We supply metering gear to panel builders and service firms, who often have to add a meter to a switchboard that is already built.
They need a split-core current transformer that goes round an installed busbar.

1. Volume 20,000 a year. Works cost about 30 euros, with tooling kept low.
2. Ratio 1000/5 A, 50 and 60 Hz, class 0.5 at 5 VA to IEC 61869-2. It carries 1200 A continuously and 60 kA for one second.
3. For 720 V systems: 3 kV for one minute between bar and secondary, and at least 12 mm of creepage from the bar to any metal that a hand can touch.
4. It must fit flat bars 80 mm wide, singly or in packs 5 to 80 mm thick, and 120 mm wide, 5 to 50 mm thick. The bar is neither drilled nor unbolted.
5. On a vertical bar it must hold against five times its own weight.
6. It opens with ordinary hand tools and at most four fastenings, within 60 mm of clear space beyond one end. Accuracy must not depend on how hard the fitter tightens anything.
7. At most 165 mm wide, 225 mm long and 65 mm deep along the bar, not counting whatever grips the bar. At most 2.2 kg, as the fitter holds it in one hand.
8. Two secondary connections for M4 ring or fork lugs on 2.5 to 4 mm² wire, tightened to 1.2 N·m. Wires may arrive from either face. A 12 mm test finger must not reach them. They must be visible when closed, and sealable with a wire.
9. Indoor boards, air to 40 °C, bar to 70 °C. Moulded plastics to UL 94 V-0.
10. We mould, press, wind and assemble in house. Established suppliers cover castings, machining, sheet metal, magnetic cores, springs, fasteners, plating, potting and toolmaking.

# The design

**What the accuracy asks of the core**

The bar is a one-turn primary, so 1000/5 A means 200 secondary turns. At 5 VA and 5 A the meter takes 1 V, and I allow another 1 V for the winding. Class 0.5 allows a phase error of 30 minutes at rated current, about 0.9 %, or 9 of the 1000 ampere-turns. A core that opens has two joints, and they will use much of that.

I take a ring 14.5 mm thick and 20 mm wide, about 275 mm² of steel. Peak flux density is 2 / (4.44 × 50 × 200 × 275e-6) = 0.16 T, or 0.116 T rms. With 0.02 mm of gap at each joint, the gaps need 0.116 / 1.257e-6 × 0.04e-3 = 3.7 ampere-turns, and the steel perhaps 3 more. Half the section would double the gaps' share to 7.4 and leave almost nothing for the steel. Twice the section would add about 1.1 kg and break the mass limit.

Nanocrystalline strip would lower the steel's share but not the gaps', and it costs more. The width limit leaves (165 − 81) / 2 = 42 mm for each leg, so I don't need a smaller core. Grain-oriented steel it is: strip wound into a ring, annealed, impregnated, cut across both legs and ground. The two pieces stay together as a pair.

All 200 turns on one leg would be a simpler winding, but the bare leg would then carry leakage flux that changes with the bar's position. I put 100 turns on each leg, in series. At 60 kA, even if the core did not saturate, the secondary would carry 300 A. In 1.5 mm wire (1.77 mm²) that is 170 A/mm² for a second, below the usual 180 for copper. At 1200 A it runs at 6 / 1.77 = 3.4 A/mm². A hundred turns need two layers in the 113 mm between the bobbin's flanges, so both ends of a coil come out at the same end. They leave on the outer side of the leg, which keeps the count whole.

**Opening it, and closing it the same way each time**

A window of 81 × 121 mm takes the 80 mm bars across it and the 120 mm bars along it, so one size serves both. The body is a U that slips over the bar, and a yoke closes it.

A hinged yoke keeps the parts together, but its free end sweeps at least the 129 mm between the pins, and I have 60. A yoke that pulls straight off needs only the 22 mm by which the body's lugs reach into it.

If both core pieces were fixed in their cases, the joint would depend on moulding tolerances and on the fitter's hand. So the small core slides in the yoke, on two springs. It stands 8.5 mm proud, while the large core lies 6 mm inside the legs, so closing pushes it back 2.5 mm. The travel is 3.3 mm, and the ground faces therefore meet before the core reaches its rear stop. Each spring has three active coils of 1.1 mm stainless wire, 9 mm outside, with a rate near 8.7 N/mm. With 0.6 mm of preload, the pair presses with 2 × 8.7 × 3.1 = 54 N.

Two screws pin the yoke to four lugs. Each has a plain 5 mm shoulder 37.5 mm long through a yoke 37 mm deep, so the self-locking M4 nut tightens on the shoulder and not on the hollow case. Nut torque has no part in the core contact.

**Gripping bars from 5 to 80 mm thick**

Clamp screws can't run through the legs, which are full of winding, so they lie over the broad faces. Each face has eight bosses: three on each leg, one on the crossbar and one on the yoke. An M5 nut drops into a slot that stops it turning and takes the thrust. Four M5 × 70 screws, two opposed on each face, go wherever the bar needs them. A moulded cap on each tip insulates it from the bar. The end screws close to less than 3 mm, and the shortest distance that the caps need still leaves 103 mm across the window's length and 63 mm across its width.

At 0.2 N·m a screw gives about 200 N. With friction of 0.2, four hold 4 × 200 × 0.2 = 160 N, against a weight of 18 N. I set 0.5 N·m, about 500 N, as the most. Two end screws at that force, plus the springs, load each lug with (1000 + 54) / 4 = 264 N. Across its eye that is 264 / (3.7 × 4.2) = 17 MPa on average; the peak at the hole's edge, and creep under it, have still to be worked out.

**Case, terminals and tooling**

The cases are flame-retardant PC-ABS with walls of 2.4 mm, 3 on the yoke's broad faces, injection moulded and split at mid-depth. Low tooling cost decides the seam: one half of its length carries a welding lip and the other a rebate, so two identical shells nest. Body and yoke then need two tools, not four. The nut slots open in the direction of pull, and blades on the core form the screw passages, so the shells need no slides. Ultrasonic welding closes them without more fasteners.

The bobbins are glass-filled PBT, thin but stiff under the wire. The terminals are stamped brass bridges, trapped in slots as the shells close, with pressed-in M4 nuts. They sit on the crossbar's outer edge, since the clamp screws occupy the broad faces. A clear polycarbonate cover clips over them either way round, with wire entries open on one face and knock-outs on the other. A seal wire goes through an eye above its bridge. The joint screws are cold-headed to our drawing; the other screws, the nuts and the washers are standard parts.

**Order of assembly**

The bobbins are wound, taped and glued on the large core, with polyester film on the core's back. The series link and the terminals are soldered on. This unit goes into one body shell, and the second is welded on. The small core and springs go into a yoke shell, and its twin follows. Then come terminal screws, cover, warning labels and yoke; the joint screws and the clamp set are packed loose.

**Against the brief**

- Cost: not costed. Shared shells, steel core, slide-free shell tools and mostly standard fasteners serve it; the clamp screws' slipping drives will add to it.
- Ratio: met, 200 turns. Class 0.5: to be tested, above all at low current and 50 Hz, as 60 Hz needs a sixth less flux. 1200 A continuously and 60 kA: to be tested.
- 3 kV: to be tested. The clamp-screw passages open into the case, and beneath them only air and 0.3 mm of tape cover the winding. This is the insulation's weak spot; if it fails, the coils need a film barrier there.
- Creepage to touchable metal: met, about 14 mm over a cap.
- Bars: met at nominal sizes, with 1 mm to spare across their width; bar and moulding tolerances must still be added up.
- Holding: 160 N against the 90 N needed when new; friction to be tested. Creep in the warm plastic must leave 90 / (4 × 0.2) = 113 N on each screw. That isn't shown; if less remains, the clamps need springs.
- Opening: met, two screws, or four fastenings where the yoke's own two clamp screws must be slackened first, with an offset screwdriver. The yoke needs 22 mm, or 46 mm with end screws set for an 80 mm pack, which leaves 14 mm for the longer heads of the slipping drives.
- Accuracy independent of tightening: met for the joint screws, missed for the clamp screws, as even slipping drives let them reach 490 N. Hard-driven end clamps bow the yoke and crossbar apart; I estimate that, with play and scatter, contact force could fall to about 20 N. The error at that force is to be tested, and the yoke or springs stiffened if it exceeds class 0.5.
- Size: met, 146 × 199.5 × 57 mm. Mass: met, 1.82 kg.
- Connections: M4 lugs met; wires from either face met, by turning the cover; 1.2 N·m to be tested. Finger: met, entries are about 10 mm wide. Visible and sealable: met.
- Temperature: to be tested. V-0: the grades have it, but only from a listed thickness; the cover's must hold at its 1 mm knock-outs, or these must be thickened.
- Making: by us and the established suppliers, except printed labels and film, which need a source.

I accept some things knowingly. The 70 mm screws that reach a thin bar stand up to 29 mm beyond the sides on a thick one. At 500 N I expect the end bosses to be near yield in their sharpest corners, so the torque limit is printed on the instructions. But print won't stop an ordinary screwdriver, and a broken boss could let the transformer slide down a live bar. Before release the clamp screws need a drive that slips between 0.2 and 0.35 N·m, so that even oiled threads, which can add 40 % to the force, give no more than 1.4 × 350 = 490 N. That is still near yield, so the end bosses also need rounder corners or thicker walls. The drive's coupling has still to be worked out; it will lengthen their heads, and has to be tried on the end bosses with the core contact measured. The welded cases can't be repaired. The core faces aren't sealed, so they get a film of grease against rust before the yoke goes on. Nothing shorts the secondary by itself, so the fitter must do it before disconnecting the meter. If he forgets, the open winding can give a dangerous shock, so a yellow film label beside the terminals, one on each broad face, tells him to short S1 and S2 first. The hazard stays open: the buyer must be asked whether every panel has shorting terminals, and if not, the transformer needs a shorting link.

The model that follows doesn't have the slipping drives yet.

design.py (build123d, millimetres) builds the pieces and their assembly, and ends with product, the parts list, where each made piece names the folder of its shop programs. Its other words: bodies: what moves as one, the first standing still; joins: how the copies of a body hold; joints: a tree, each at 0 in the pose drawn; after: joints that move first; loose: taken away before the rest moves; stops: copies that meet at the end of a range; followers: pushed along until they touch; springs: their two ends; order: each copy with the way it comes from, and how far; show: about six seconds of the product at work; along: threaded on before the wire is fixed; beside: lies by the product; in_place: wound, tied or threaded where it sits; yearly: how many are made in a year; spec: the ratings, loads, sizes and flows of such a product; turn: leaves its place by turning; tools: tool points with their payload; harnesses: wires and cables with their ends, holds and runs, cut to length.

FILE: design.py

from cmath import exp
from functools import cache
from math import acos, atan2, cos, degrees, hypot, radians, sin, tan

from build123d import *


# Case. A shell's seam is z = 0, and y runs from the joint between body and yoke.
WIDTH, DEPTH = 146, 37
BODY_L, YOKE_L = 149, 33
WINDOW_W, WINDOW_L = 81, 121  # CT window 80, for flat bars to 80 wide lying across it, or to 120 wide lying along it
CORNER_R, WINDOW_R, EDGE_R, END_R = 5, 0.6, 1.5, 0.8
WALL, YOKE_FACE = 2.4, 3
DRAFT, FINE_DRAFT, SHUT_DRAFT = 1, 0.5, 3
PLAY, FIT = 0.1, 0.3  # PLAY between mouldings; FIT round what slides or is only laid in
BORDER, GROOVE_W, GROOVE_D = 2.3, 2, 0.4
FIELD_W, FIELD_L, FIELD_X, FIELD_IN = 8, 5.5, 21, 6.5  # sunk fields for the terminal marks
POLE_W, POLE_L = 10, 6  # and for the polarity mark
LIP_W, LIP_H = 1.1, 1.5  # step for ultrasonic welding
DIRECTOR_W, DIRECTOR_H = 0.7, 0.3  # energy director of 90 degrees, drawn as moulded: so much of it melts on the rebate's floor
RIB, RIB_GAP = 1.4, 4  # the leads pass between the ribs of the two shells
CRADLE_X, GUIDE_X = 33, 42
BEAM_X, BEAM_T = 5.2, 2  # ribs under the side walls of an end boss
BEAM_CLEAR = 0.5  # in the yoke they stand back from the core, so that they can't lift it when clamp screws bow the case
CRUSH_L, CRUSH_T, CRUSH_H = 3, 1, 0.5  # crush ribs
RAMP_W, RAMP_H = 0.5, 1  # lead-in for the small core and its springs
FACE = DEPTH / 2
SLOPE = tan(radians(DRAFT))
STANDING = (Align.CENTER, Align.CENTER, Align.MIN)

# Clamp bosses, for M5 screws and DIN 934 nuts, 8 across flats and 4 thick
BOSS_H, BOSS_SET = 10, 3.7
BOSS_W, BOSS_T, GUSSET_L, GUSSET_T = 14, 9.4, 20, 2
END_BOSS_W, END_BOSS_T, END_BOSS_TOP, ROOT_BLEND = 12.6, 10.5, 8.5, 0.6
BOSS_Y = (20, 60, 100)
SLOT_W, SLOT_T, SLOT_Y = 8.6, 4.6, 1.9
SLOT_FLOOR = 0.4  # lifts the nut, so that the screw's head and cap clear the case
PASSAGE_W, PASSAGE_H = 5.4, 7.6
LAND_W, LAND_H, LAND_Y = 7.6, 8.6, 9.7  # raised round the passage, between the gussets

# Core: one ring of 0.23 strip, cut across both legs. It runs at about 0.2 T at the rated burden.
BUILD, STRIP, CORE_R = 14.5, 20, 3
SWELL = 0.6  # a wound core comes up to so much larger in build and width
CORE_IN = 49
CORE_X = CORE_IN + BUILD / 2
CORE_RECESS, CORE_PROUD = 6, 8.5
CORE_BACK, YOKE_CORE_BACK = 140.5, 19
CORE_TRAVEL = CORE_PROUD - CORE_RECESS + 0.8  # the faces meet before the small core reaches its stop
MOUTH_W, MOUTH_H = 16.6, 22

# Lugs and pockets; the holes are ISO 273 fine clearance for M5
PIN_X, PIN_Y, PIN_HOLE = 64.5, 17.5, 5.3
LUG_IN, LUG_OUT, LUG_KNEE = 49, 70, 6
LUG_Z, LUG_T, EYE_D, EYE_H = 12.8, 2.4, 9, 1.8
LUG_RIB_X, LUG_RIB_W, LUG_RIB_L, LUG_RIB_H, LUG_TAIL_H = 66.4, 3, 11, 3.2, 1.2
LUG_GUSSET_L, LUG_GUSSET_H = 4.5, 1.6
POCKET_IN = 48.5

# Bobbins and coils: 2 x 100 turns in series give 5 A from 1000 A, at 2.8 A/mm2.
# Both ends of a coil leave on the outer side of its leg, so that the turns are whole
BOBBIN_Y, BOBBIN_L, LEAD_IN, BORE_RIB_L = 2.8, 116, 0.5, 20
BORE_W, BORE_H = BUILD + SWELL + 2 * PLAY, STRIP + SWELL + 2 * PLAY
TUBE_W, TUBE_H, TUBE_R = 18.4, 24, 1.5
FLANGE_W, FLANGE_H, FLANGE_T, NOTCH_W = 26, 31.4, 1.5, 6
TURNS, WIRE_D, COIL_T, WRAP_T = 100, 1.5, 3.2, 0.3
COIL_L = BOBBIN_L - 2 * FLANGE_T
SHEET_L, SHEET_T = 60, 0.35  # film between core and terminals
LEAD_L, LINK_L, LEAD_Z = 63, 84, 1.5

# Core springs: together they press the faces with 45 to 60 N when the yoke is pinned, and the stops with 10 N when it is off
SPRING_X, SPRING_D, SPRING_WIRE, SPRING_COILS, SPRING_FREE, SPRING_L = 28, 9, 1.1, 3, 11, 10.4
SPRING_SEAT = YOKE_CORE_BACK + SPRING_L

# Terminal pad and cover
PAD_W, PAD_H, PAD_Z = 54, 2.5, 16.5
PAD_Y = BODY_L + PAD_H
TERMINAL_X = 18
HOOD_W, HOOD_D, HOOD_H, HOOD_CUT, COVER_T = 22, 31.5, 15, 4.5, 1.4
ENTRY_W, ENTRY_H, BRIDGE_H = 10, 12, 7
KNOCK_OUT_T = 1  # the thinnest wall that fills; it is slit along its sides so that it breaks off
LATCH_W, SLIT, BARB, BARB_H = 8, 1, 0.7, 1.4
LATCH_X = TERMINAL_X - HOOD_W / 2
BARRIER_T, BARRIER_H = 1.6, 4.5
SEAL_W, SEAL_T, SEAL_HOLE = 6, 2, 2  # eye for a seal wire
LABEL_W, LABEL_L, LABEL_T, LABEL_X, LABEL_IN = 50, 12, 0.3, 35, 16.5  # warning label, between the terminal marks and the window's groove

# Terminals for M4 ring or fork lugs, each with a self-clinching nut under its seat
TERMINAL_T, TERMINAL_W, TERMINAL_H = 1.2, 14, 8.8
NECK_W, SEAT_W, SEAT_L, HOOK = 8, 12, 8, WALL + 2 * PLAY
THREAD, SEAT_HOLE, TAG_HOLE = 4, 5.4, 2.2
CLINCH_D, CLINCH_H, CLINCH_SHANK = 7.9, 2, 0.9
TERMINAL_SCREW_L, WASHER_T, WAVE_T = 8, 0.8, 0.5

MID = FACE + BOSS_H
YOKE_Y = -71

JOINT_SCREW_L, SHOULDER_L = 45, DEPTH + 0.5  # the nut tightens on the shoulder, and can't squeeze the hollow yoke
RELIEF_D, RELIEF_L, DRIVE_W, DRIVE_H = 3.1, 1, 1.2, 1.6
CLAMP_SCREW_L, CLAMPS = 70, 4  # two opposed on each face; from the end bosses their caps close to 3, from the legs right up
JOINT_NUT_H, NYLON_H, CLAMP_NUT_H = 5, 1.8, 4
SCREW_D, HEADS, FLATS = 5, {4: (8, 3.1), 5: (9.5, 3.7)}, {4: 7, 5: 8}
HEAD_D = HEADS[SCREW_D][0]
CAP_D, CAP_H, CAP_HOLE, CAP_FLOOR = 9.5, 12.5, 5.3, 3.5
GRIP_D, GRIP_W, GRIP_LEAD = 4.7, 0.8, 2
SCREW_AWAY, SCREW_HEADINGS, NUT_X, NUT_Y = (213, 215), (0, 8), 60, -46
KIT_X, KIT_HEAD_X, KIT_Y, KIT_PITCH = -76, 22, 157, 11
LIFT, DRAW = 60, 40


def drafted(sketch, z0, z1, mode=Mode.ADD, draft=DRAFT):
    """The sketch at height z0, narrowing toward z1."""
    solid = extrude(sketch, abs(z1 - z0), dir=(0, 0, 1), taper=draft, mode=Mode.PRIVATE)
    solid = Pos(0, 0, z0) * (solid if z1 > z0 else solid.mirror(Plane.XY))
    if mode != Mode.PRIVATE:
        add(solid, mode=mode)
    return solid


def rect(x, y, w, l, r=0):
    """A rectangle about (x, y), with corners of radius r."""
    with BuildSketch(mode=Mode.PRIVATE) as sketch:
        with Locations((x, y)):
            RectangleRounded(w, l, r) if r else Rectangle(w, l)
    return sketch.sketch


def span(x0, x1, y0, y1):
    return rect((x0 + x1) / 2, (y0 + y1) / 2, abs(x1 - x0), abs(y1 - y0))


def prism(plane, points, width, mode=Mode.ADD):
    """An outline on the plane, extruded evenly to both sides."""
    with BuildSketch(plane, mode=Mode.PRIVATE) as sketch:
        Polygon(*points, align=None)
    return extrude(sketch.sketch, width / 2, both=True, mode=mode)


def window(end, grow):
    """The busbar window, which ends at y = end, grown all round."""
    return rect(0, end - WINDOW_L, WINDOW_W + 2 * grow, 2 * (WINDOW_L + grow), WINDOW_R + grow)


def plan(length, end, inset, start):
    """A shell's outline, inset and cut off at y = start; its window, if any, reaches y = end."""
    outline = rect(0, 0, WIDTH - 2 * inset, 2 * (length - inset), CORNER_R - inset)
    return (outline - window(end, inset) if end else outline) & span(-WIDTH, WIDTH, start, length)


def arch(width, z0, z1, y0, y1):
    """A round-topped opening along y, with drafted flanks."""
    r = width / 2
    foot = r + (z1 - r - z0) * SLOPE
    with BuildPart(mode=Mode.PRIVATE) as opening:
        with BuildSketch(Plane.XZ.offset(-y0)):
            with BuildLine():
                flanks = Polyline((-r, z1 - r), (-foot, z0), (foot, z0), (r, z1 - r))
                ThreePointArc(flanks @ 0, (0, z1), flanks @ 1)
            make_face()
        extrude(amount=y1 - y0, dir=(0, 1, 0))
    return opening.part


@cache
def passages(back):
    """The screw's way through both walls of a boss, moulded by tapered blades from inside the shell."""
    root = -YOKE_FACE - 0.5
    lean = (PASSAGE_H - root) * tan(radians(SHUT_DRAFT))
    way = arch(PASSAGE_W, root, PASSAGE_H, -1, back + 1)
    return [way & prism(Plane.YZ, [(y0 - lean, root), (y1 + lean, root), (y1, PASSAGE_H), (y0, PASSAGE_H)], BOSS_W, Mode.PRIVATE)
            for y0, y1 in ((0, SLOT_Y + 0.2), (SLOT_Y + SLOT_T - 0.2, back))]


@cache
def boss(width, foot, top, gussets):
    """A nut holder whose front, y = 0, looks at the window, and whose back slopes from foot to top."""
    with BuildPart(mode=Mode.PRIVATE) as holder:
        drafted(rect(0, foot / 2, width, foot), -GROOVE_D, BOSS_H)
        if not gussets:
            x = width / 2 + ROOT_BLEND  # a blend at the root of each side wall
            prism(Plane.XZ.offset(-foot / 2), [(-x - GROOVE_D, -GROOVE_D), (x + GROOVE_D, -GROOVE_D), (0, x)], foot - 2 * ROOT_BLEND)
        prism(Plane.YZ, [(foot - 0.1, 0), (foot + 1, 0), (foot + 1, BOSS_H), (top, BOSS_H)], width, Mode.SUBTRACT)
        if gussets:
            drafted(span(GUSSET_T - width / 2, width / 2 - GUSSET_T, top - 0.3, foot + 1), BOSS_H, 0, Mode.SUBTRACT)
            drafted(span(-LAND_W / 2, LAND_W / 2, top - 1, LAND_Y), 0, LAND_H)
        drafted(rect(0, SLOT_Y + SLOT_T / 2, SLOT_W, SLOT_T), BOSS_H, SLOT_FLOOR, Mode.SUBTRACT)
    return holder.part


LEG_BOSSES = [Location((s * (WINDOW_W / 2 + BOSS_SET), y, FACE), -90 * s) for s in (-1, 1) for y in BOSS_Y]


def boss_passages(end):
    """The passages of all bosses on a shell."""
    places = [(Pos(0, end + BOSS_SET, FACE), END_BOSS_T - FIT)] + [(place, LAND_Y) for place in LEG_BOSSES if end]
    return [place * passage for place, back in places for passage in passages(back)]


def room(length, end, face):
    """The inside of a shell whose broad wall is face thick."""
    with BuildPart(mode=Mode.PRIVATE) as inside:
        drafted(plan(length, end, WALL, WALL), 0, FACE - face)
        fillet([e for e in inside.edges().group_by(Axis.Z)[-1] if e.center().Y > 2 * WALL], WALL / 4)
    return inside.part


def step(length, end, play):
    """The band of the welding step, which leaves out the openings for core and terminals."""
    inset = WALL - LIP_W - play
    band = plan(length, end, inset, inset) - plan(length, end, WALL + play, WALL + play)
    gaps = [span(s * (POCKET_IN - 2 + play), s * WIDTH, -1, 2 * WALL - play) for s in (-1, 1)]
    band = band - gaps - rect(0, BODY_L, PAD_W + 2 - 2 * play, 4 * WALL)
    pad = rect(0, PAD_Y - WALL + LIP_W / 2, 2 * (TERMINAL_X - 1 + play) - TERMINAL_W, LIP_W + 2 * play)
    return band + pad if end else band


def lip(length, end):
    """The step's lip, on the right half, with the energy director along its tip."""
    right = span(PLAY, WIDTH, 0, length + PAD_H)
    with BuildPart(mode=Mode.PRIVATE) as part:
        extrude(step(length, end, (DIRECTOR_W - LIP_W) / 2) & Pos(FIT, 0) * right, LIP_H + PLAY + DIRECTOR_H, dir=(0, 0, -1))
        chamfer(part.edges().group_by(Axis.Z)[0], DIRECTOR_H)
        extrude(step(length, end, 0) & right, LIP_H, dir=(0, 0, -1))
    return part.part


def rebate(length, end):
    """The step's rebate, on the left half, so that two like shells nest."""
    return extrude(step(length, end, PLAY) & span(-WIDTH, 0, 0, length + PAD_H), LIP_H + PLAY, dir=(0, 0, 1), mode=Mode.PRIVATE)


def case(length, end, face):
    """What the shells of body and yoke share."""
    with BuildPart(mode=Mode.PRIVATE) as shell:
        drafted(plan(length, end, 0, -10), 0, FACE)
        fillet([e for e in shell.edges().group_by(Axis.Z)[-1] if e.center().Y > 0], EDGE_R)
        split(bisect_by=Plane((0, 0, 0), z_dir=(0, 1, -SLOPE)))
        fillet([e for e in shell.edges() if e.bounding_box().max.Y < 1 and e.center().Z > 1], END_R)
        # Shallow grooves along the outside and round the window
        grooves = plan(length, 0, BORDER, -1) - plan(length, 0, BORDER + GROOVE_W, -1)
        grooves += (window(end, BORDER + GROOVE_W) - window(end, BORDER)) & span(-WIDTH, WIDTH, -1, length)
        extrude(Pos(0, 0, FACE) * (grooves - rect(0, BODY_L, PAD_W, 12)), GROOVE_D, dir=(0, 0, -1), mode=Mode.SUBTRACT)
        drafted(rect(0, length - FIELD_IN, POLE_W, POLE_L), FACE, FACE - GROOVE_D, Mode.SUBTRACT)
        add(Pos(0, end + BOSS_SET, FACE) * boss(END_BOSS_W, END_BOSS_T, END_BOSS_TOP, False))
        add(room(length, end, face), mode=Mode.SUBTRACT)
    return shell.part


def tangent(x, y, side):
    """Where the line from (x, y) touches the eye of the right lug."""
    a = atan2(y + PIN_Y, x - PIN_X) + side * acos(EYE_D / 2 / hypot(x - PIN_X, y + PIN_Y))
    return PIN_X + EYE_D / 2 * cos(a), EYE_D / 2 * sin(a) - PIN_Y


def lug():
    """The right lug: a plate with an eye, a rib along its outer side that runs low into the eye, and a gusset at its root."""
    with BuildPart(mode=Mode.PRIVATE) as part:
        with BuildSketch(Plane.XY.offset(LUG_Z)):
            with BuildLine():
                edge = Polyline(tangent(LUG_OUT, 1, -1), (LUG_OUT, 1), (LUG_IN, 1), (LUG_IN, -LUG_KNEE), tangent(LUG_IN, -LUG_KNEE, 1))
                ThreePointArc(edge @ 1, (PIN_X, -PIN_Y - EYE_D / 2), edge @ 0)
            make_face()
        extrude(amount=LUG_T, dir=(0, 0, 1))
        with Locations((PIN_X, -PIN_Y, LUG_Z - EYE_H / 2)):
            Cone(EYE_D / 2 - EYE_H * SLOPE, EYE_D / 2, EYE_H)
        drafted(rect(LUG_RIB_X, 1 - LUG_RIB_L / 2, LUG_RIB_W, LUG_RIB_L), LUG_Z, LUG_Z - LUG_RIB_H)
        fillet(part.edges().group_by(Axis.Z)[0].sort_by(Axis.Y)[0], LUG_RIB_H - 0.5)
        drafted(rect(LUG_RIB_X, -PIN_Y / 2, LUG_RIB_W - 2 * PLAY, PIN_Y), LUG_Z, LUG_Z - LUG_TAIL_H)
        prism(Plane.YZ.offset(CORE_X), [(1, LUG_Z), (-LUG_GUSSET_L, LUG_Z), (0, LUG_Z - LUG_GUSSET_H), (1, LUG_Z - LUG_GUSSET_H)], LUG_RIB_W)
        with Locations((PIN_X, -PIN_Y, LUG_Z)):
            Cylinder(PIN_HOLE / 2, 2 * EYE_H + 2 * LUG_T, mode=Mode.SUBTRACT)
    return part.part


def body_openings():
    """The hollow behind the pad, the leg mouths and the terminals' seats."""
    cuts = [drafted(rect(0, PAD_Y - WALL - 2, 2 * TERMINAL_X + TERMINAL_W + 1, 4), 0, PAD_Z - WALL, Mode.PRIVATE)]
    for s in (-1, 1):
        cuts.append(drafted(rect(s * CORE_X, 0, MOUTH_W, 4 * WALL), 0, MOUTH_H / 2, Mode.PRIVATE))
        # A shallow relief lets the steel under each lug draw out
        cuts.append(drafted(span(s * (LUG_IN - 1.5), s * (LUG_OUT + 0.5), -PIN_Y - EYE_D, 0.5), 0, LUG_Z, Mode.PRIVATE))
        cuts.append(drafted(rect(s * TERMINAL_X, PAD_Y, TERMINAL_W + FIT, 3 * WALL), 0, NECK_W / 2 + PLAY, Mode.PRIVATE))
    return cuts


def make_body_shell():
    ceiling, floor = FACE - WALL, STRIP / 2 + CRUSH_H
    with BuildPart() as shell:
        add(case(BODY_L, WINDOW_L, WALL))
        drafted(span(-PAD_W / 2, PAD_W / 2, BODY_L - 1, PAD_Y), 0, PAD_Z)
        add(body_openings(), mode=Mode.SUBTRACT)
        add([lug(), lug().mirror(Plane.YZ)])
        add([place * boss(BOSS_W, GUSSET_L, BOSS_T, True) for place in LEG_BOSSES])
        add(boss_passages(WINDOW_L), mode=Mode.SUBTRACT)
        for s in (-1, 1):
            drafted(rect(s * FIELD_X, BODY_L - FIELD_IN, FIELD_W, FIELD_L), FACE, FACE - GROOVE_D, Mode.SUBTRACT)
            # Barriers between the terminals, with a bead for the cover's barbs
            x = LATCH_X - PLAY
            drafted(span(s * (x - BARB - BARRIER_T), s * (x - BARB), PAD_Y - 1, PAD_Y + BARRIER_H), 0, HOOD_D / 2 - COVER_T - 2 * PLAY, draft=FINE_DRAFT)
            drafted(span(s * (x - 1), s * x, PAD_Y + BARB_H + BARB, PAD_Y + BARRIER_H - 0.5), 0, LATCH_W / 2 - 1)
            # A cradle round each core leg, which also stops the bobbin
            y = BOBBIN_Y + BOBBIN_L + 2 * FIT + RIB / 2
            drafted(rect(s * (WIDTH + WINDOW_W) / 4, y, (WIDTH - WINDOW_W) / 2 - WALL, RIB), ceiling, RIB_GAP, draft=FINE_DRAFT)
            drafted(rect(s * CORE_X, y, BUILD + SWELL + FIT, 2 * RIB), RIB_GAP, floor, Mode.SUBTRACT, FINE_DRAFT)
            # Cradles take the springs' thrust from the core's back, and beams carry the end boss
            for x, thick, wall, back in ((CRADLE_X, RIB, BODY_L, PLAY), (BEAM_X, BEAM_T, PAD_Y, SHEET_T + FIT)):
                drafted(span(s * x - thick / 2, s * x + thick / 2, WINDOW_L + WALL / 2, wall - WALL / 2), ceiling, RIB_GAP, draft=FINE_DRAFT)
                drafted(span(s * x - thick, s * x + thick, CORE_BACK - BUILD - SWELL - PLAY, CORE_BACK + back), RIB_GAP, floor, Mode.SUBTRACT, FINE_DRAFT)
            # Crush ribs nip the core and the bobbins' front flanges as the seam closes
            drafted(rect(s * CORE_X, y, CRUSH_L, CRUSH_T), floor, STRIP / 2, draft=30)
            drafted(rect(s * CRADLE_X, CORE_BACK - BUILD / 2, CRUSH_T, CRUSH_L), floor, STRIP / 2, draft=30)
            drafted(rect(s * CORE_X, BOBBIN_Y + CRUSH_L / 2 - PLAY, CRUSH_T, CRUSH_L), ceiling, FLANGE_H / 2, draft=30)
        # The seal wire goes through this eye, just above the cover's bridge
        eye = PAD_Y + BRIDGE_H + FIT + SEAL_HOLE / 2
        with BuildSketch(mode=Mode.PRIVATE) as tab:
            add(span(-SEAL_W / 2, SEAL_W / 2, PAD_Y - 1, eye))
            with Locations((0, eye)):
                Circle(SEAL_W / 2)
        drafted(tab.sketch, 0, SEAL_T)
        with Locations((0, eye, SEAL_T)):
            Hole(SEAL_HOLE / 2)
        add(rebate(BODY_L, WINDOW_L), mode=Mode.SUBTRACT)
        add(lip(BODY_L, WINDOW_L))
    return shell.part


def yoke_openings():
    """The pockets for core ends and lugs."""
    return [drafted(span(s * POCKET_IN, s * (WIDTH / 2 - WALL), -WALL, 2 * WALL), 0, FACE - YOKE_FACE, Mode.PRIVATE) for s in (-1, 1)]


def make_yoke_shell():
    ceiling, back = FACE - YOKE_FACE, YOKE_L - WALL / 2
    rest, pushed = YOKE_CORE_BACK - BUILD - PLAY / 2, YOKE_CORE_BACK + CORE_TRAVEL
    with BuildPart() as shell:
        add(case(YOKE_L, 0, YOKE_FACE))
        add(yoke_openings() + boss_passages(0), mode=Mode.SUBTRACT)
        with Locations([(s * PIN_X, PIN_Y, FACE) for s in (-1, 1)]):
            Hole(PIN_HOLE / 2)
        for s in (-1, 1):
            # The core slides on these ribs, between two stops that reach the seam; it rests on the outer pair, and the inner pair carries the boss
            for x, thick, front in ((s * GUIDE_X, RIB, rest), (s * BEAM_X, BEAM_T, rest - BEAM_CLEAR)):
                drafted(span(x - thick / 2, x + thick / 2, WALL / 2, back), ceiling, 0, draft=FINE_DRAFT)
                drafted(span(x - thick, x + thick, front, pushed + PLAY / 2), 0, (STRIP + SWELL) / 2 + PLAY, Mode.SUBTRACT, FINE_DRAFT)
                prism(Plane.YZ.offset(x), [(front - RAMP_W, 0), (front + RAMP_W, 0), (front + RAMP_W, 2 * RAMP_H)], 2 * thick, Mode.SUBTRACT)
            # A pocket for each spring: three ribs, and a seat with a lead-in for the second shell
            x, beside = s * SPRING_X, SPRING_D / 2 + RIB / 2 + FIT
            for dx, z in ((-beside, 0), (0, SPRING_D / 2 + PLAY), (beside, 0)):
                drafted(span(x + dx - RIB / 2, x + dx + RIB / 2, pushed + FIT, back), ceiling, z, draft=FINE_DRAFT)
            seat = [(SPRING_SEAT + RAMP_W, 0), (SPRING_SEAT, RAMP_H), (SPRING_SEAT - ceiling * tan(radians(FINE_DRAFT)), ceiling), (back, ceiling), (back, 0)]
            prism(Plane.YZ.offset(x), seat, 2 * beside)
        add(rebate(YOKE_L, 0), mode=Mode.SUBTRACT)
        add(lip(YOKE_L, 0))
    return shell.part


def core(back):
    """A piece of the wound ring, from its ground faces at y = 0 to its back."""
    with BuildPart() as part:
        with BuildSketch():
            RectangleRounded(2 * (CORE_IN + BUILD), 2 * back, CORE_R + BUILD)
            RectangleRounded(2 * CORE_IN, 2 * (back - BUILD), CORE_R, mode=Mode.SUBTRACT)
        extrude(amount=STRIP / 2, both=True)
        split(bisect_by=Plane.XZ, keep=Keep.BOTTOM)
    return part.part


def make_large_core():
    return core(CORE_BACK - CORE_RECESS)


def make_small_core():
    return core(YOKE_CORE_BACK + CORE_PROUD)


def make_bobbin():
    """Lies along y, with a notch for both ends of the coil in its rear flange."""
    flange_y, grow = (BOBBIN_L - FLANGE_T) / 2, BOBBIN_L * tan(radians(FINE_DRAFT))
    with BuildPart() as bobbin:
        drafted(rect(0, 0, TUBE_W, COIL_L + 1), 0, TUBE_H / 2, draft=FINE_DRAFT)
        fillet(bobbin.edges().filter_by(Axis.Y).group_by(Axis.Z)[-1], TUBE_R)
        for s in (-1, 1):
            drafted(rect(0, s * flange_y, FLANGE_W, FLANGE_T), 0, FLANGE_H / 2, draft=FINE_DRAFT)
        fillet(bobbin.edges().filter_by(Axis.Y).group_by(Axis.Z)[-1], 2 * TUBE_R)
        mirror(about=Plane.XY)
        for s in (-1, 1):
            bore = drafted(rect(0, 0, BORE_W + grow, BORE_H + grow), s * BOBBIN_L / 2, 0, Mode.PRIVATE, FINE_DRAFT)
            add(bore.rotate(Axis.X, 90), mode=Mode.SUBTRACT)
        for s in (-1, 1):  # crush ribs centre the bobbin on the core
            rib = (-BORE_RIB_L, 2 * CRUSH_H), (-BORE_RIB_L / 2, 0), (BORE_RIB_L / 2, 0), (BORE_RIB_L, 2 * CRUSH_H)
            prism(Plane.XY, [(s * (BUILD / 2 + out), y) for y, out in rib], CRUSH_T)
            prism(Plane.YZ, [(y, s * (STRIP / 2 + out)) for y, out in rib], CRUSH_T)
        extrude(span(TUBE_W / 2 + 0.3, FLANGE_W, COIL_L / 2 - 1, BOBBIN_L), NOTCH_W / 2, both=True, mode=Mode.SUBTRACT)
        mouth = rect(0, 0, BORE_W + grow + 2 * LEAD_IN, BORE_H + grow + 2 * LEAD_IN)  # leads the small core in
        add(drafted(mouth, BOBBIN_L / 2, BOBBIN_L / 2 - 2 * LEAD_IN, Mode.PRIVATE, 45).rotate(Axis.X, 90), mode=Mode.SUBTRACT)
    return bobbin.part


def layer(under, thick):
    """A layer wound between the bobbin's flanges, on top of what lies under it."""
    with BuildPart() as part:
        with BuildSketch():
            for grow, mode in ((under + thick, Mode.ADD), (under, Mode.SUBTRACT)):
                RectangleRounded(TUBE_W + 2 * grow, TUBE_H + 2 * grow, TUBE_R + grow, mode=mode)
        extrude(amount=COIL_L / 2, both=True)
    return part.part


def make_coil():
    return layer(0, COIL_T)


def make_coil_wrap():
    return layer(COIL_T, WRAP_T)


def make_core_spring():
    with BuildPart() as spring:
        with BuildSketch():
            Circle(SPRING_D / 2)
            Circle(SPRING_D / 2 - SPRING_WIRE, mode=Mode.SUBTRACT)
        extrude(amount=SPRING_L)
    return spring.part


def make_insulating_strip():
    with BuildPart() as strip:
        extrude(rect(0, 0, SHEET_L, STRIP, 1), SHEET_T)
    return strip.part


def make_warning_label():
    """Self-adhesive film, printed with the shock sign and "Short S1 and S2 before disconnecting the meter"."""
    with BuildPart() as label:
        extrude(rect(0, 0, LABEL_W, LABEL_L, 1), LABEL_T)
    return label.part


def make_terminal():
    """A bridge whose seat bears on the pad and whose two tags hook behind it."""
    t, hook = TERMINAL_T, -HOOK
    with BuildPart() as terminal:
        with BuildSketch(Plane.XZ):
            with Locations((0, t - TERMINAL_H)):
                RectangleRounded(TERMINAL_W, 2 * TERMINAL_H, 2 * t)
                RectangleRounded(TERMINAL_W - 2 * t, 2 * (TERMINAL_H - t), t, mode=Mode.SUBTRACT)
        extrude(amount=NECK_W / 2, both=True)
        split(bisect_by=Plane.XY.offset(hook - 1))
        extrude(rect(0, 0, SEAT_L, SEAT_W), t)
        with BuildSketch([Plane.YZ.offset(s * (TERMINAL_W - t) / 2) for s in (-1, 1)]):
            with Locations((0, (hook + t - TERMINAL_H) / 2)):
                RectangleRounded(SEAT_W, TERMINAL_H - t + hook, t / 2)
                Circle(TAG_HOLE / 2, mode=Mode.SUBTRACT)
        extrude(amount=t / 2, both=True)
        Hole(SEAT_HOLE / 2)
    return terminal.part


def hood(x, inset):
    """The eight-sided outline of the hood over one terminal."""
    with BuildSketch(mode=Mode.PRIVATE) as sketch:
        add(rect(x, 0, HOOD_W - 2 * inset, HOOD_D - 2 * inset))
        chamfer(sketch.vertices(), HOOD_CUT - 0.6 * inset)
    return sketch.sketch


def cover_rooms():
    """The insides of hoods and bridge, the cable entries, and the slits that free the latches. The cover goes on either way round."""
    under = rect(0, 0, 2 * TERMINAL_X, HOOD_D - 2 * COVER_T) - hood(-TERMINAL_X, 0) - hood(TERMINAL_X, 0)
    rooms = [drafted(under, 0, BRIDGE_H - COVER_T, Mode.PRIVATE)]
    # Knock-outs close the entries of one face; those of the other are open
    y, lean = COVER_T - HOOD_D / 2, ENTRY_H * SLOPE
    knock_out = [(y - KNOCK_OUT_T, 0), (y, 0), (y + lean, ENTRY_H), (y - KNOCK_OUT_T + lean, ENTRY_H)]
    entries = arch(ENTRY_W, 0, ENTRY_H, -HOOD_D / 2 - 1, HOOD_D / 2 + 1) - prism(Plane.YZ, knock_out, ENTRY_W - 2 * SLIT, Mode.PRIVATE)
    for s in (-1, 1):
        rooms.append(drafted(hood(s * TERMINAL_X, COVER_T), 0, HOOD_H - COVER_T, Mode.PRIVATE))
        rooms.append(Pos(s * TERMINAL_X, 0) * entries)
        for y in (-1, 1):
            slit = rect(s * (LATCH_X + COVER_T / 2), y * (LATCH_W + SLIT) / 2, COVER_T + 1.2, SLIT)
            rooms.append(drafted(slit, 0, ENTRY_H, Mode.PRIVATE, FINE_DRAFT))
    return rooms


def cover_windows():
    """Windows in the bridge: one for the sealing eye, and two through which the barbs are moulded."""
    x = LATCH_X + BRIDGE_H * SLOPE
    eye = drafted(rect(0, 0, SEAL_W + 2 * FIT, 2 * (SEAL_T + FIT)), BRIDGE_H, BRIDGE_H - COVER_T, Mode.PRIVATE)
    return [eye] + [drafted(span(s * (x - 2), s * x, -LATCH_W / 2 - SLIT, LATCH_W / 2 + SLIT), BRIDGE_H, BARB_H, Mode.PRIVATE) for s in (-1, 1)]


def make_terminal_cover():
    with BuildPart() as cover:
        drafted(rect(0, 0, 2 * TERMINAL_X, HOOD_D), 0, BRIDGE_H)
        for s in (-1, 1):
            drafted(hood(s * TERMINAL_X, 0), 0, HOOD_H)
        add(cover_rooms() + cover_windows(), mode=Mode.SUBTRACT)
        tip, root = LATCH_X - BARB, LATCH_X + FIT
        barb = (LATCH_X, 0), (tip, BARB_H - 0.2), (tip, BARB_H), (root, BARB_H + root - tip), (root, 0)
        for s in (-1, 1):  # barbs that go on over 30 degrees and let go over 45
            prism(Plane.XZ, [(s * x, z) for x, z in barb], LATCH_W - 2)
    return cover.part


def make_tip_cap():
    """Insulates a clamp screw from the bar, with 14 of creepage. It pushes on over three ribs, and the screw turns in it."""
    deep = CAP_H - CAP_FLOOR
    with BuildPart() as cap:
        Cone(CAP_D / 2, CAP_D / 2 - CAP_H * SLOPE, CAP_H, align=STANDING)
        fillet(cap.edges().sort_by(Axis.Z)[-1], 0.5)
        Cone(CAP_HOLE / 2, CAP_HOLE / 2 - PLAY, deep, align=STANDING, mode=Mode.SUBTRACT)
        chamfer(cap.edges().filter_by_position(Axis.Z, deep - PLAY, deep + PLAY), SCREW_D / 10)  # so that the screw's whole end bears
        rib = [(CAP_HOLE / 2 + PLAY, 0), (GRIP_D / 2 + PLAY / 2, GRIP_LEAD), (GRIP_D / 2, deep), (CAP_HOLE / 2 + PLAY, deep)]
        with PolarLocations(0, 3):
            add(prism(Plane.XZ, rib, GRIP_W, Mode.PRIVATE))
    return cap.part


def make_joint_screw():
    """Slotted shoulder screw: a plain pin through yoke and lugs, with an M4 end for the nut."""
    high, hanging = HEADS[SCREW_D][1], (Align.CENTER, Align.CENTER, Align.MAX)
    with BuildPart() as screw:
        Cylinder(HEAD_D / 2, high, align=STANDING)
        fillet(screw.edges().sort_by(Axis.Z)[-1], high / 2)
        Cylinder(SCREW_D / 2, SHOULDER_L, align=hanging)
        Cylinder(RELIEF_D / 2, JOINT_SCREW_L, align=hanging)
        with Locations((0, 0, -SHOULDER_L - RELIEF_L)):
            Cylinder(THREAD / 2, JOINT_SCREW_L - SHOULDER_L - RELIEF_L, align=hanging)
        chamfer(screw.edges().sort_by(Axis.Z)[0], THREAD / 10)
        with Locations((0, 0, high)):
            Box(HEAD_D, DRIVE_W, DRIVE_H, align=hanging, mode=Mode.SUBTRACT)
    return screw.part


def make_clinch_nut():
    """Self-clinching nut M4."""
    with BuildPart() as nut:
        Cylinder(CLINCH_D / 2, CLINCH_H, align=STANDING)
        Cylinder(SEAT_HOLE / 2, 2 * CLINCH_SHANK)
        Hole(THREAD / 2)
    return nut.part


def make_screw(d, length):
    """ISO 7045 pan head screw."""
    head, high = HEADS[d]
    with BuildPart() as screw:
        Cylinder(head / 2, high, align=STANDING)
        fillet(screw.edges().sort_by(Axis.Z)[-1], high / 2)
        Cylinder(d / 2, length, align=(Align.CENTER, Align.CENTER, Align.MAX))
        chamfer(screw.edges().sort_by(Axis.Z)[0], d / 10)
        for w, l in ((d, d / 5), (d / 5, d)):
            drafted(rect(0, 0, w, l), high, high / 2, Mode.SUBTRACT, 5)
    return screw.part


def make_nut(d, high, nylon=0):
    """Hexagon nut, with a collar if it has a nylon insert."""
    with BuildPart() as nut:
        with BuildSketch():
            RegularPolygon(FLATS[d] / 2, 6, major_radius=False)
        extrude(amount=high - nylon)
        if nylon:
            Cylinder(FLATS[d] / 2 - 0.2, high, align=STANDING)
        Hole(d / 2)
    return nut.part


def make_washer(high):
    """M4 washer."""
    with BuildPart() as washer:
        with BuildSketch():
            Circle(4.5)
            Circle(2.15, mode=Mode.SUBTRACT)
        extrude(amount=high)
    return washer.part


def lying(length):
    return Pos(0, 0, HEAD_D / 2) * Rot(droop(length) - 90, 0, 0)


def droop(length):
    return degrees(atan2(HEAD_D - SCREW_D, 2 * length))


def pivot(start, end, angle):
    """The (y, z) about which a turn by angle carries start to end."""
    turn = exp(1j * radians(angle))
    centre = (complex(*end) - complex(*start) * turn) / (1 - turn)
    return centre.real, centre.imag


SEAT_Y = PAD_Y - NECK_W / 2 * SLOPE
HOLES = [Location((s * PIN_X, -PIN_Y, 0), heading) for s, heading in zip((-1, 1), SCREW_HEADINGS)]
SWING = 90 - droop(SHOULDER_L)
NUT_WAYS = [Vector(s * (PIN_X - NUT_X), -PIN_Y - NUT_Y, MID + FACE - SHOULDER_L - JOINT_NUT_H) for s in (-1, 1)]

if __name__ == "__main__":
    body_shell, yoke_shell = make_body_shell(), make_yoke_shell()
    bobbin, coil, wrap, spring = make_bobbin(), make_coil(), make_coil_wrap(), make_core_spring()
    terminal, washer, wave_washer, cap = make_terminal(), make_washer(WASHER_T), make_washer(WAVE_T), make_tip_cap()
    terminal_screw, label = make_screw(THREAD, TERMINAL_SCREW_L), make_warning_label()
    joint_screw, clamp_screw = make_joint_screw(), make_screw(SCREW_D, CLAMP_SCREW_L)
    terminal_nut, joint_nut, clamp_nut = make_clinch_nut(), make_nut(THREAD, JOINT_NUT_H, NYLON_H), make_nut(SCREW_D, CLAMP_NUT_H)
    over, along_y = Rot(0, 180, 0), Rot(-90, 0, 0)
    body, yoke = Pos(0, 0, MID), Pos(0, YOKE_Y, YOKE_L) * along_y
    legs = [body * side * Pos(CORE_X, BOBBIN_Y + BOBBIN_L / 2) for side in (over, Rot(0, 0, 0))]
    seats = [body * Pos(x, SEAT_Y) * along_y for x in (-TERMINAL_X, TERMINAL_X)]
    rows = [KIT_Y + n * KIT_PITCH for n in range(CLAMPS)]
    assembly = Compound(children=[
        body * over * body_shell,  # Body shell-1
        body * body_shell,  # Body shell-2
        body * Pos(0, CORE_RECESS) * make_large_core(),  # Large core-1
        *[leg * bobbin for leg in legs],  # Bobbin
        *[leg * along_y * coil for leg in legs],  # Coil
        *[leg * along_y * wrap for leg in legs],  # Coil wrap
        body * Pos(0, CORE_BACK) * along_y * make_insulating_strip(),  # Insulating strip-1
        *[seat * terminal for seat in seats],  # Terminal
        *[seat * over * terminal_nut for seat in seats],  # Terminal nut
        *[seat * Pos(0, 0, TERMINAL_T) * washer for seat in seats],  # Terminal washer
        *[seat * Pos(0, 0, TERMINAL_T + WASHER_T) * wave_washer for seat in seats],  # Spring washer
        *[seat * Pos(0, 0, TERMINAL_T + WASHER_T + WAVE_T) * terminal_screw for seat in seats],  # Terminal screw
        body * Pos(0, PAD_Y) * along_y * make_terminal_cover(),  # Terminal cover-1
        *[body * side * Pos(LABEL_X, BODY_L - LABEL_IN, FACE) * label for side in (over, Rot(0, 0, 0))],  # Warning label
        yoke * over * yoke_shell,  # Yoke shell-1
        yoke * yoke_shell,  # Yoke shell-2
        yoke * Pos(0, -CORE_PROUD) * make_small_core(),  # Small core-1
        *[yoke * Pos(x, YOKE_CORE_BACK) * along_y * spring for x in (-SPRING_X, SPRING_X)],  # Core spring
        *[hole * Pos(0, away) * lying(SHOULDER_L) * joint_screw for hole, away in zip(HOLES, SCREW_AWAY)],  # Joint screw
        *[Pos(x, NUT_Y, JOINT_NUT_H) * over * joint_nut for x in (-NUT_X, NUT_X)],  # Joint nut
        *[Location((KIT_HEAD_X, y, 0), -90) * lying(CLAMP_SCREW_L) * clamp_screw for y in rows],  # Clamp screw
        *[Pos(KIT_X, y) * cap for y in rows],  # Tip cap
        *[Pos(KIT_X - KIT_PITCH, y) * clamp_nut for y in rows],  # Clamp nut
    ])

CREAM, BLACK, CORE_STEEL = "#e3e6cc plastic", "black plastic", "grain-oriented electrical steel"
SIDES = ((1, -1), (2, 1))
LEAD_X, LEAD_Y = TUBE_W / 2 + COIL_T / 2 + 0.3, BOBBIN_Y + BOBBIN_L - FLANGE_T
LINK_Y, TAG_Y = CORE_BACK + 1.8, SEAT_Y - TERMINAL_H + 2 * TERMINAL_T

NUT_SEAT, NUT_SIDE, CLAMP_Z = BOSS_SET + SLOT_Y + SLOT_T, PASSAGE_W / 2 + 1, FACE + BOSS_H / 2


def pair(name):
    return [f"{name}-1", f"{name}-2"]


JOINT_SET = pair("Joint screw") + pair("Joint nut")
CLAMP_SET = [f"{name}-{n + 1}" for name in ("Clamp screw", "Clamp nut", "Tip cap") for n in range(CLAMPS)]
product = {
    "name": "Split-core current transformer 1000/5 A",
    "yearly": 20000,
    "pieces": {
        "Body shell": {"folder": "body_shell", "material": "PC-ABS V0", "finish": CREAM},
        "Yoke shell": {"folder": "yoke_shell", "material": "PC-ABS V0", "finish": CREAM},
        "Large core": {"folder": "large_core", "material": CORE_STEEL, "finish": "#554d4d steel"},
        "Small core": {"folder": "small_core", "material": CORE_STEEL, "finish": "#554d4d steel"},
        "Bobbin": {"folder": "bobbin", "material": "PBT-GF30 V0", "finish": BLACK},
        "Coil": {"folder": "coil", "material": "copper winding", "finish": "copper"},
        "Coil wrap": {"folder": "coil_wrap", "material": "insulation winding", "finish": BLACK},
        "Insulating strip": {"folder": "insulating_strip", "material": "polyester film", "finish": "white plastic"},
        "Core spring": {"folder": "core_spring", "material": "stainless steel 304", "finish": "stainless steel"},
        "Terminal": {"folder": "terminal", "material": "brass C260", "finish": "nickel"},
        "Terminal cover": {"folder": "terminal_cover", "material": "PC V0", "finish": "clear"},
        "Warning label": {"folder": "warning_label", "material": "polyester film", "finish": "#f2c200 plastic"},
        "Tip cap": {"folder": "tip_cap", "material": "PA6-GF30 V0", "finish": CREAM},
        "Joint screw": {"folder": "joint_screw", "material": "cold-heading steel C10C", "finish": "zinc steel"},
        "Terminal screw": {"bought": f"ISO7045 M4x{TERMINAL_SCREW_L}"},
        "Terminal nut": {"bought": "CLINCH M4"},
        "Terminal washer": {"bought": "ISO7089 M4"},
        "Spring washer": {"bought": "DIN137 M4"},
        "Joint nut": {"bought": "ISO10511 M4"},
        "Clamp screw": {"bought": f"pan head machine screw DIN 7985 M5x{CLAMP_SCREW_L}, fully threaded", "material": "mild steel S235", "finish": "zinc steel", "grams": 10,
                        "threads": [{"male": True, "d": SCREW_D, "pitch": 0.8, "from": [0, 0, 0], "to": [0, 0, -CLAMP_SCREW_L]}]},
        "Clamp nut": {"bought": "hexagon nut DIN 934 M5", "material": "mild steel S235", "finish": "zinc steel", "grams": 1.1,
                      "threads": [{"male": False, "d": SCREW_D, "pitch": 0.8, "from": [0, 0, 0], "to": [0, 0, CLAMP_NUT_H]}]},
    },
    "bodies": {"body": [], "yoke": pair("Yoke shell") + pair("Core spring"), "core": ["Small core-1"],
               **{f"{name} {n}": [f"Joint {name}-{n}"] for name in ("screw", "nut") for n in (1, 2)}},
    "beside": JOINT_SET + CLAMP_SET,
    "joins": [
        [*pair("Body shell"), "weld"], [*pair("Yoke shell"), "weld"],  # ultrasonic
        *[[f"{a}-{n}", f"{b}-{n}", "glue"] for n in (1, 2) for a, b in (("Coil", "Bobbin"), ("Coil wrap", "Coil"))],  # varnish; adhesive tape
        *[[bobbin, "Large core-1", "glue"] for bobbin in pair("Bobbin")],  # epoxy in the bore
        *[[f"Terminal nut-{n}", f"Terminal-{n}", "press"] for n in (1, 2)],
        ["Insulating strip-1", "Large core-1", "glue"],  # self-adhesive
        *[[f"Warning label-{n}", f"Body shell-{n}", "glue"] for n in (1, 2)],  # self-adhesive
        *[["Terminal cover-1", shell, "snap"] for shell in pair("Body shell")],
    ],
    "joints": [
        {"name": "yoke", "type": "turn-slide", "on": "body", "moves": "yoke", "at": [0, *pivot((YOKE_Y, YOKE_L), (0, MID), -90)],
         "axis": [0, -1, 0], "about": [-1, 0, 0], "range": {"slide": [0, DRAW], "turn": [0, 90]}, "after": {"yoke.slide": DRAW}, "loose": True},
        {"name": "core", "type": "slide", "on": "yoke", "moves": "core", "at": [0, YOKE_Y, YOKE_L - YOKE_CORE_BACK], "axis": [0, 0, -1], "range": [0, CORE_TRAVEL]},
        *[{"name": f"screw {n}", "type": "turn-slide", "on": "body", "moves": f"screw {n}",
           "at": (hole * Pos(0, *pivot((SCREW_AWAY[n - 1], HEAD_D / 2), (0, MID + FACE), SWING))).position, "axis": [0, 0, 1], "about": hole.x_axis.direction,
           "range": {"slide": [0, LIFT], "turn": [0, SWING]}, "after": {f"screw {n}.slide": LIFT}, "loose": True} for n, hole in enumerate(HOLES, 1)],
        *[{"name": f"nut {n}", "type": "slide", "on": "body", "moves": f"nut {n}", "at": [s * NUT_X, NUT_Y, 0], "axis": way.normalized(),
           "range": [0, way.length], "loose": True} for (n, s), way in zip(SIDES, NUT_WAYS)],
    ],
    "stops": [{"joint": "core", "at": at, "between": ["Small core-1", "Yoke shell-1"]} for at in (0, CORE_TRAVEL)],
    "followers": [{"joint": "core", "between": ["Small core-1", "Large core-1"], "toward": -1}],
    "springs": [{"copy": f"Core spring-{n}", "from": ["core", [s * SPRING_X, YOKE_Y, YOKE_L - YOKE_CORE_BACK]],
                 "to": ["yoke", [s * SPRING_X, YOKE_Y, YOKE_L - SPRING_SEAT]]} for n, s in SIDES],
    "harnesses": [  # the winding wire's own ends, in PTFE sleeving
        *[{"name": f"Lead S{3 - n}", "after": "@terminal 2",
           "ends": {"coil": {"on": f"Coil-{n}", "by": "lead", "at": [s * (CORE_X + LEAD_X), LEAD_Y, MID + LEAD_Z], "out": [0, 1, 0]},
                    "tag": {"on": f"Terminal-{n}", "by": "solder", "at": [s * (TERMINAL_X + TERMINAL_W / 2), TAG_Y, MID], "out": [s, 0, 0]}},
           "runs": [["coil", LEAD_L, [s * (CORE_X + 5), CORE_BACK - 2, MID + LEAD_Z], [s * (CORE_IN - 4), TAG_Y - 0.5, MID + LEAD_Z], "tag"]],
           "wires": [[f"S{3 - n}", "coil.1", "tag.1", f"AWG15 PTFE {colour}", 5]]} for (n, s), colour in zip(SIDES, ("black", "red"))],
        # The two starts are soldered together under a sleeve, so that the coils' voltages add. They meet behind the core: its window is crossed 200 times
        {"name": "Series link", "after": "@coil 2",
         "ends": {"joint": {"by": "splice", "at": [0, LINK_Y + 1, MID - LEAD_Z], "along": [1, 0, 0]},
                  **{f"coil{n}": {"on": f"Coil-{n}", "by": "lead", "at": [s * (CORE_X + LEAD_X), LEAD_Y, MID - LEAD_Z], "out": [0, 1, 0]} for n, s in SIDES}},
         "runs": [[f"coil{n}", LINK_L, [s * (CORE_X + 4), CORE_BACK - 3, MID - LEAD_Z], [s * CRADLE_X, LINK_Y, MID - LEAD_Z], [s * TERMINAL_X, LINK_Y, MID - LEAD_Z], "joint"] for n, s in SIDES],
         "wires": [["Link", f"coil{n}.1", "joint.1", "AWG15 PTFE yellow", 5] for n in (1, 2)]},
    ],
    "order": [
        {"put": ["Body shell-1"]},
        {"group": "wound core", "steps": [
            {"put": ["Large core-1"]},
            {"put": ["Insulating strip-1"], "from": [0, 1, 0], "travel": 10},
            *[move for n in (1, 2) for move in (
                {"group": f"coil {n}", "steps": [{"put": [f"Bobbin-{n}"]}, {"put": [f"Coil-{n}"], "in_place": "wound"}, {"put": [f"Coil wrap-{n}"], "in_place": "wound"}]},
                {"put": [f"@coil {n}"], "from": [0, -1, 0], "travel": 120})],
            *[move for n in (1, 2) for move in (  # soldered to the leads in a jig, away from the case
                {"group": f"terminal {n}", "steps": [{"put": [f"Terminal-{n}"]}, {"put": [f"Terminal nut-{n}"], "from": [0, -1, 0], "travel": 15}]},
                {"put": [f"@terminal {n}"], "from": [0, 1, 0], "travel": 20})]]},
        {"put": ["@wound core"], "from": [0, 0, 1], "travel": 40},
        {"put": ["Body shell-2"], "from": [0, 0, 1], "travel": 40},
        *[{"put": put, "from": [0, 1, 0], "travel": 20} for put in (pair("Terminal washer"), pair("Spring washer"), pair("Terminal screw"), ["Terminal cover-1"])],
        *[{"put": [f"Warning label-{n}"], "from": [0, 0, s], "travel": 20} for n, s in SIDES],
        {"group": "yoke", "steps": [
            {"put": ["Yoke shell-1"]},
            *[{"put": put, "from": [0, 1, 0], "travel": 25} for put in (["Small core-1"], pair("Core spring"), ["Yoke shell-2"])]]},
        {"put": ["@yoke"], "from": [0, 0, 1], "travel": 60},
        {"put": JOINT_SET, "from": [0, 0, 1], "travel": 60},
        {"put": CLAMP_SET, "from": [0, 1, 0], "travel": 60},
    ],
    "show": [
        {"move": {"yoke.slide": DRAW}, "seconds": 0.6},
        {"move": {"yoke.turn": 90}, "seconds": 1},
        {"move": {"yoke.slide": 0}, "seconds": 1.5},
        {"move": {f"screw {n}.slide": LIFT for n in (1, 2)}, "seconds": 0.6},
        {"move": {**{f"screw {n}.turn": SWING for n in (1, 2)}, **{f"nut {n}": NUT_WAYS[0].length for n in (1, 2)}}, "seconds": 1.2},
        {"move": {f"screw {n}.slide": 0 for n in (1, 2)}, "seconds": 1.2},
    ],
    "spec": {"volts": 720, "amps": 1000, "hz": 50, "ka": 60, "watts_lost": 5.5, "cooling": "AN", "grams": 1820,
             "mates": [["Body shell-2", "CT window 80"], *[[nut, "M4"] for nut in pair("Terminal nut")]],
             "swap": {"pull": [0, -1, 0], "grip": "Yoke shell-1", "release": "two joint screws", "live": False, "tools": True},
             "loads": [  # a finger across a bare lug; a lug's share of the springs and of two end screws; a clamp screw at 0.5 Nm in each kind of boss
                 {"on": "Body shell-2", "newtons": 50, "way": [0, 0, -1], "at": [PIN_X - PIN_HOLE / 2 - 1, -PIN_Y, MID + LUG_Z + LUG_T]},
                 {"on": "Body shell-2", "newtons": 265, "way": [0, -1, 0], "at": [PIN_X, -PIN_Y - PIN_HOLE / 2, MID + LUG_Z]},
                 {"on": "Body shell-2", "newtons": 500, "way": [1, 0, 0], "at": [WINDOW_W / 2 + NUT_SEAT, BOSS_Y[1] + NUT_SIDE, MID + CLAMP_Z]},
                 {"on": "Body shell-2", "newtons": 500, "way": [0, 1, 0], "at": [NUT_SIDE, WINDOW_L + NUT_SEAT, MID + CLAMP_Z]},
                 {"on": "Yoke shell-2", "newtons": 500, "way": [0, 0, -1], "at": [NUT_SIDE, YOKE_Y + CLAMP_Z, YOKE_L - NUT_SEAT]}]},
}
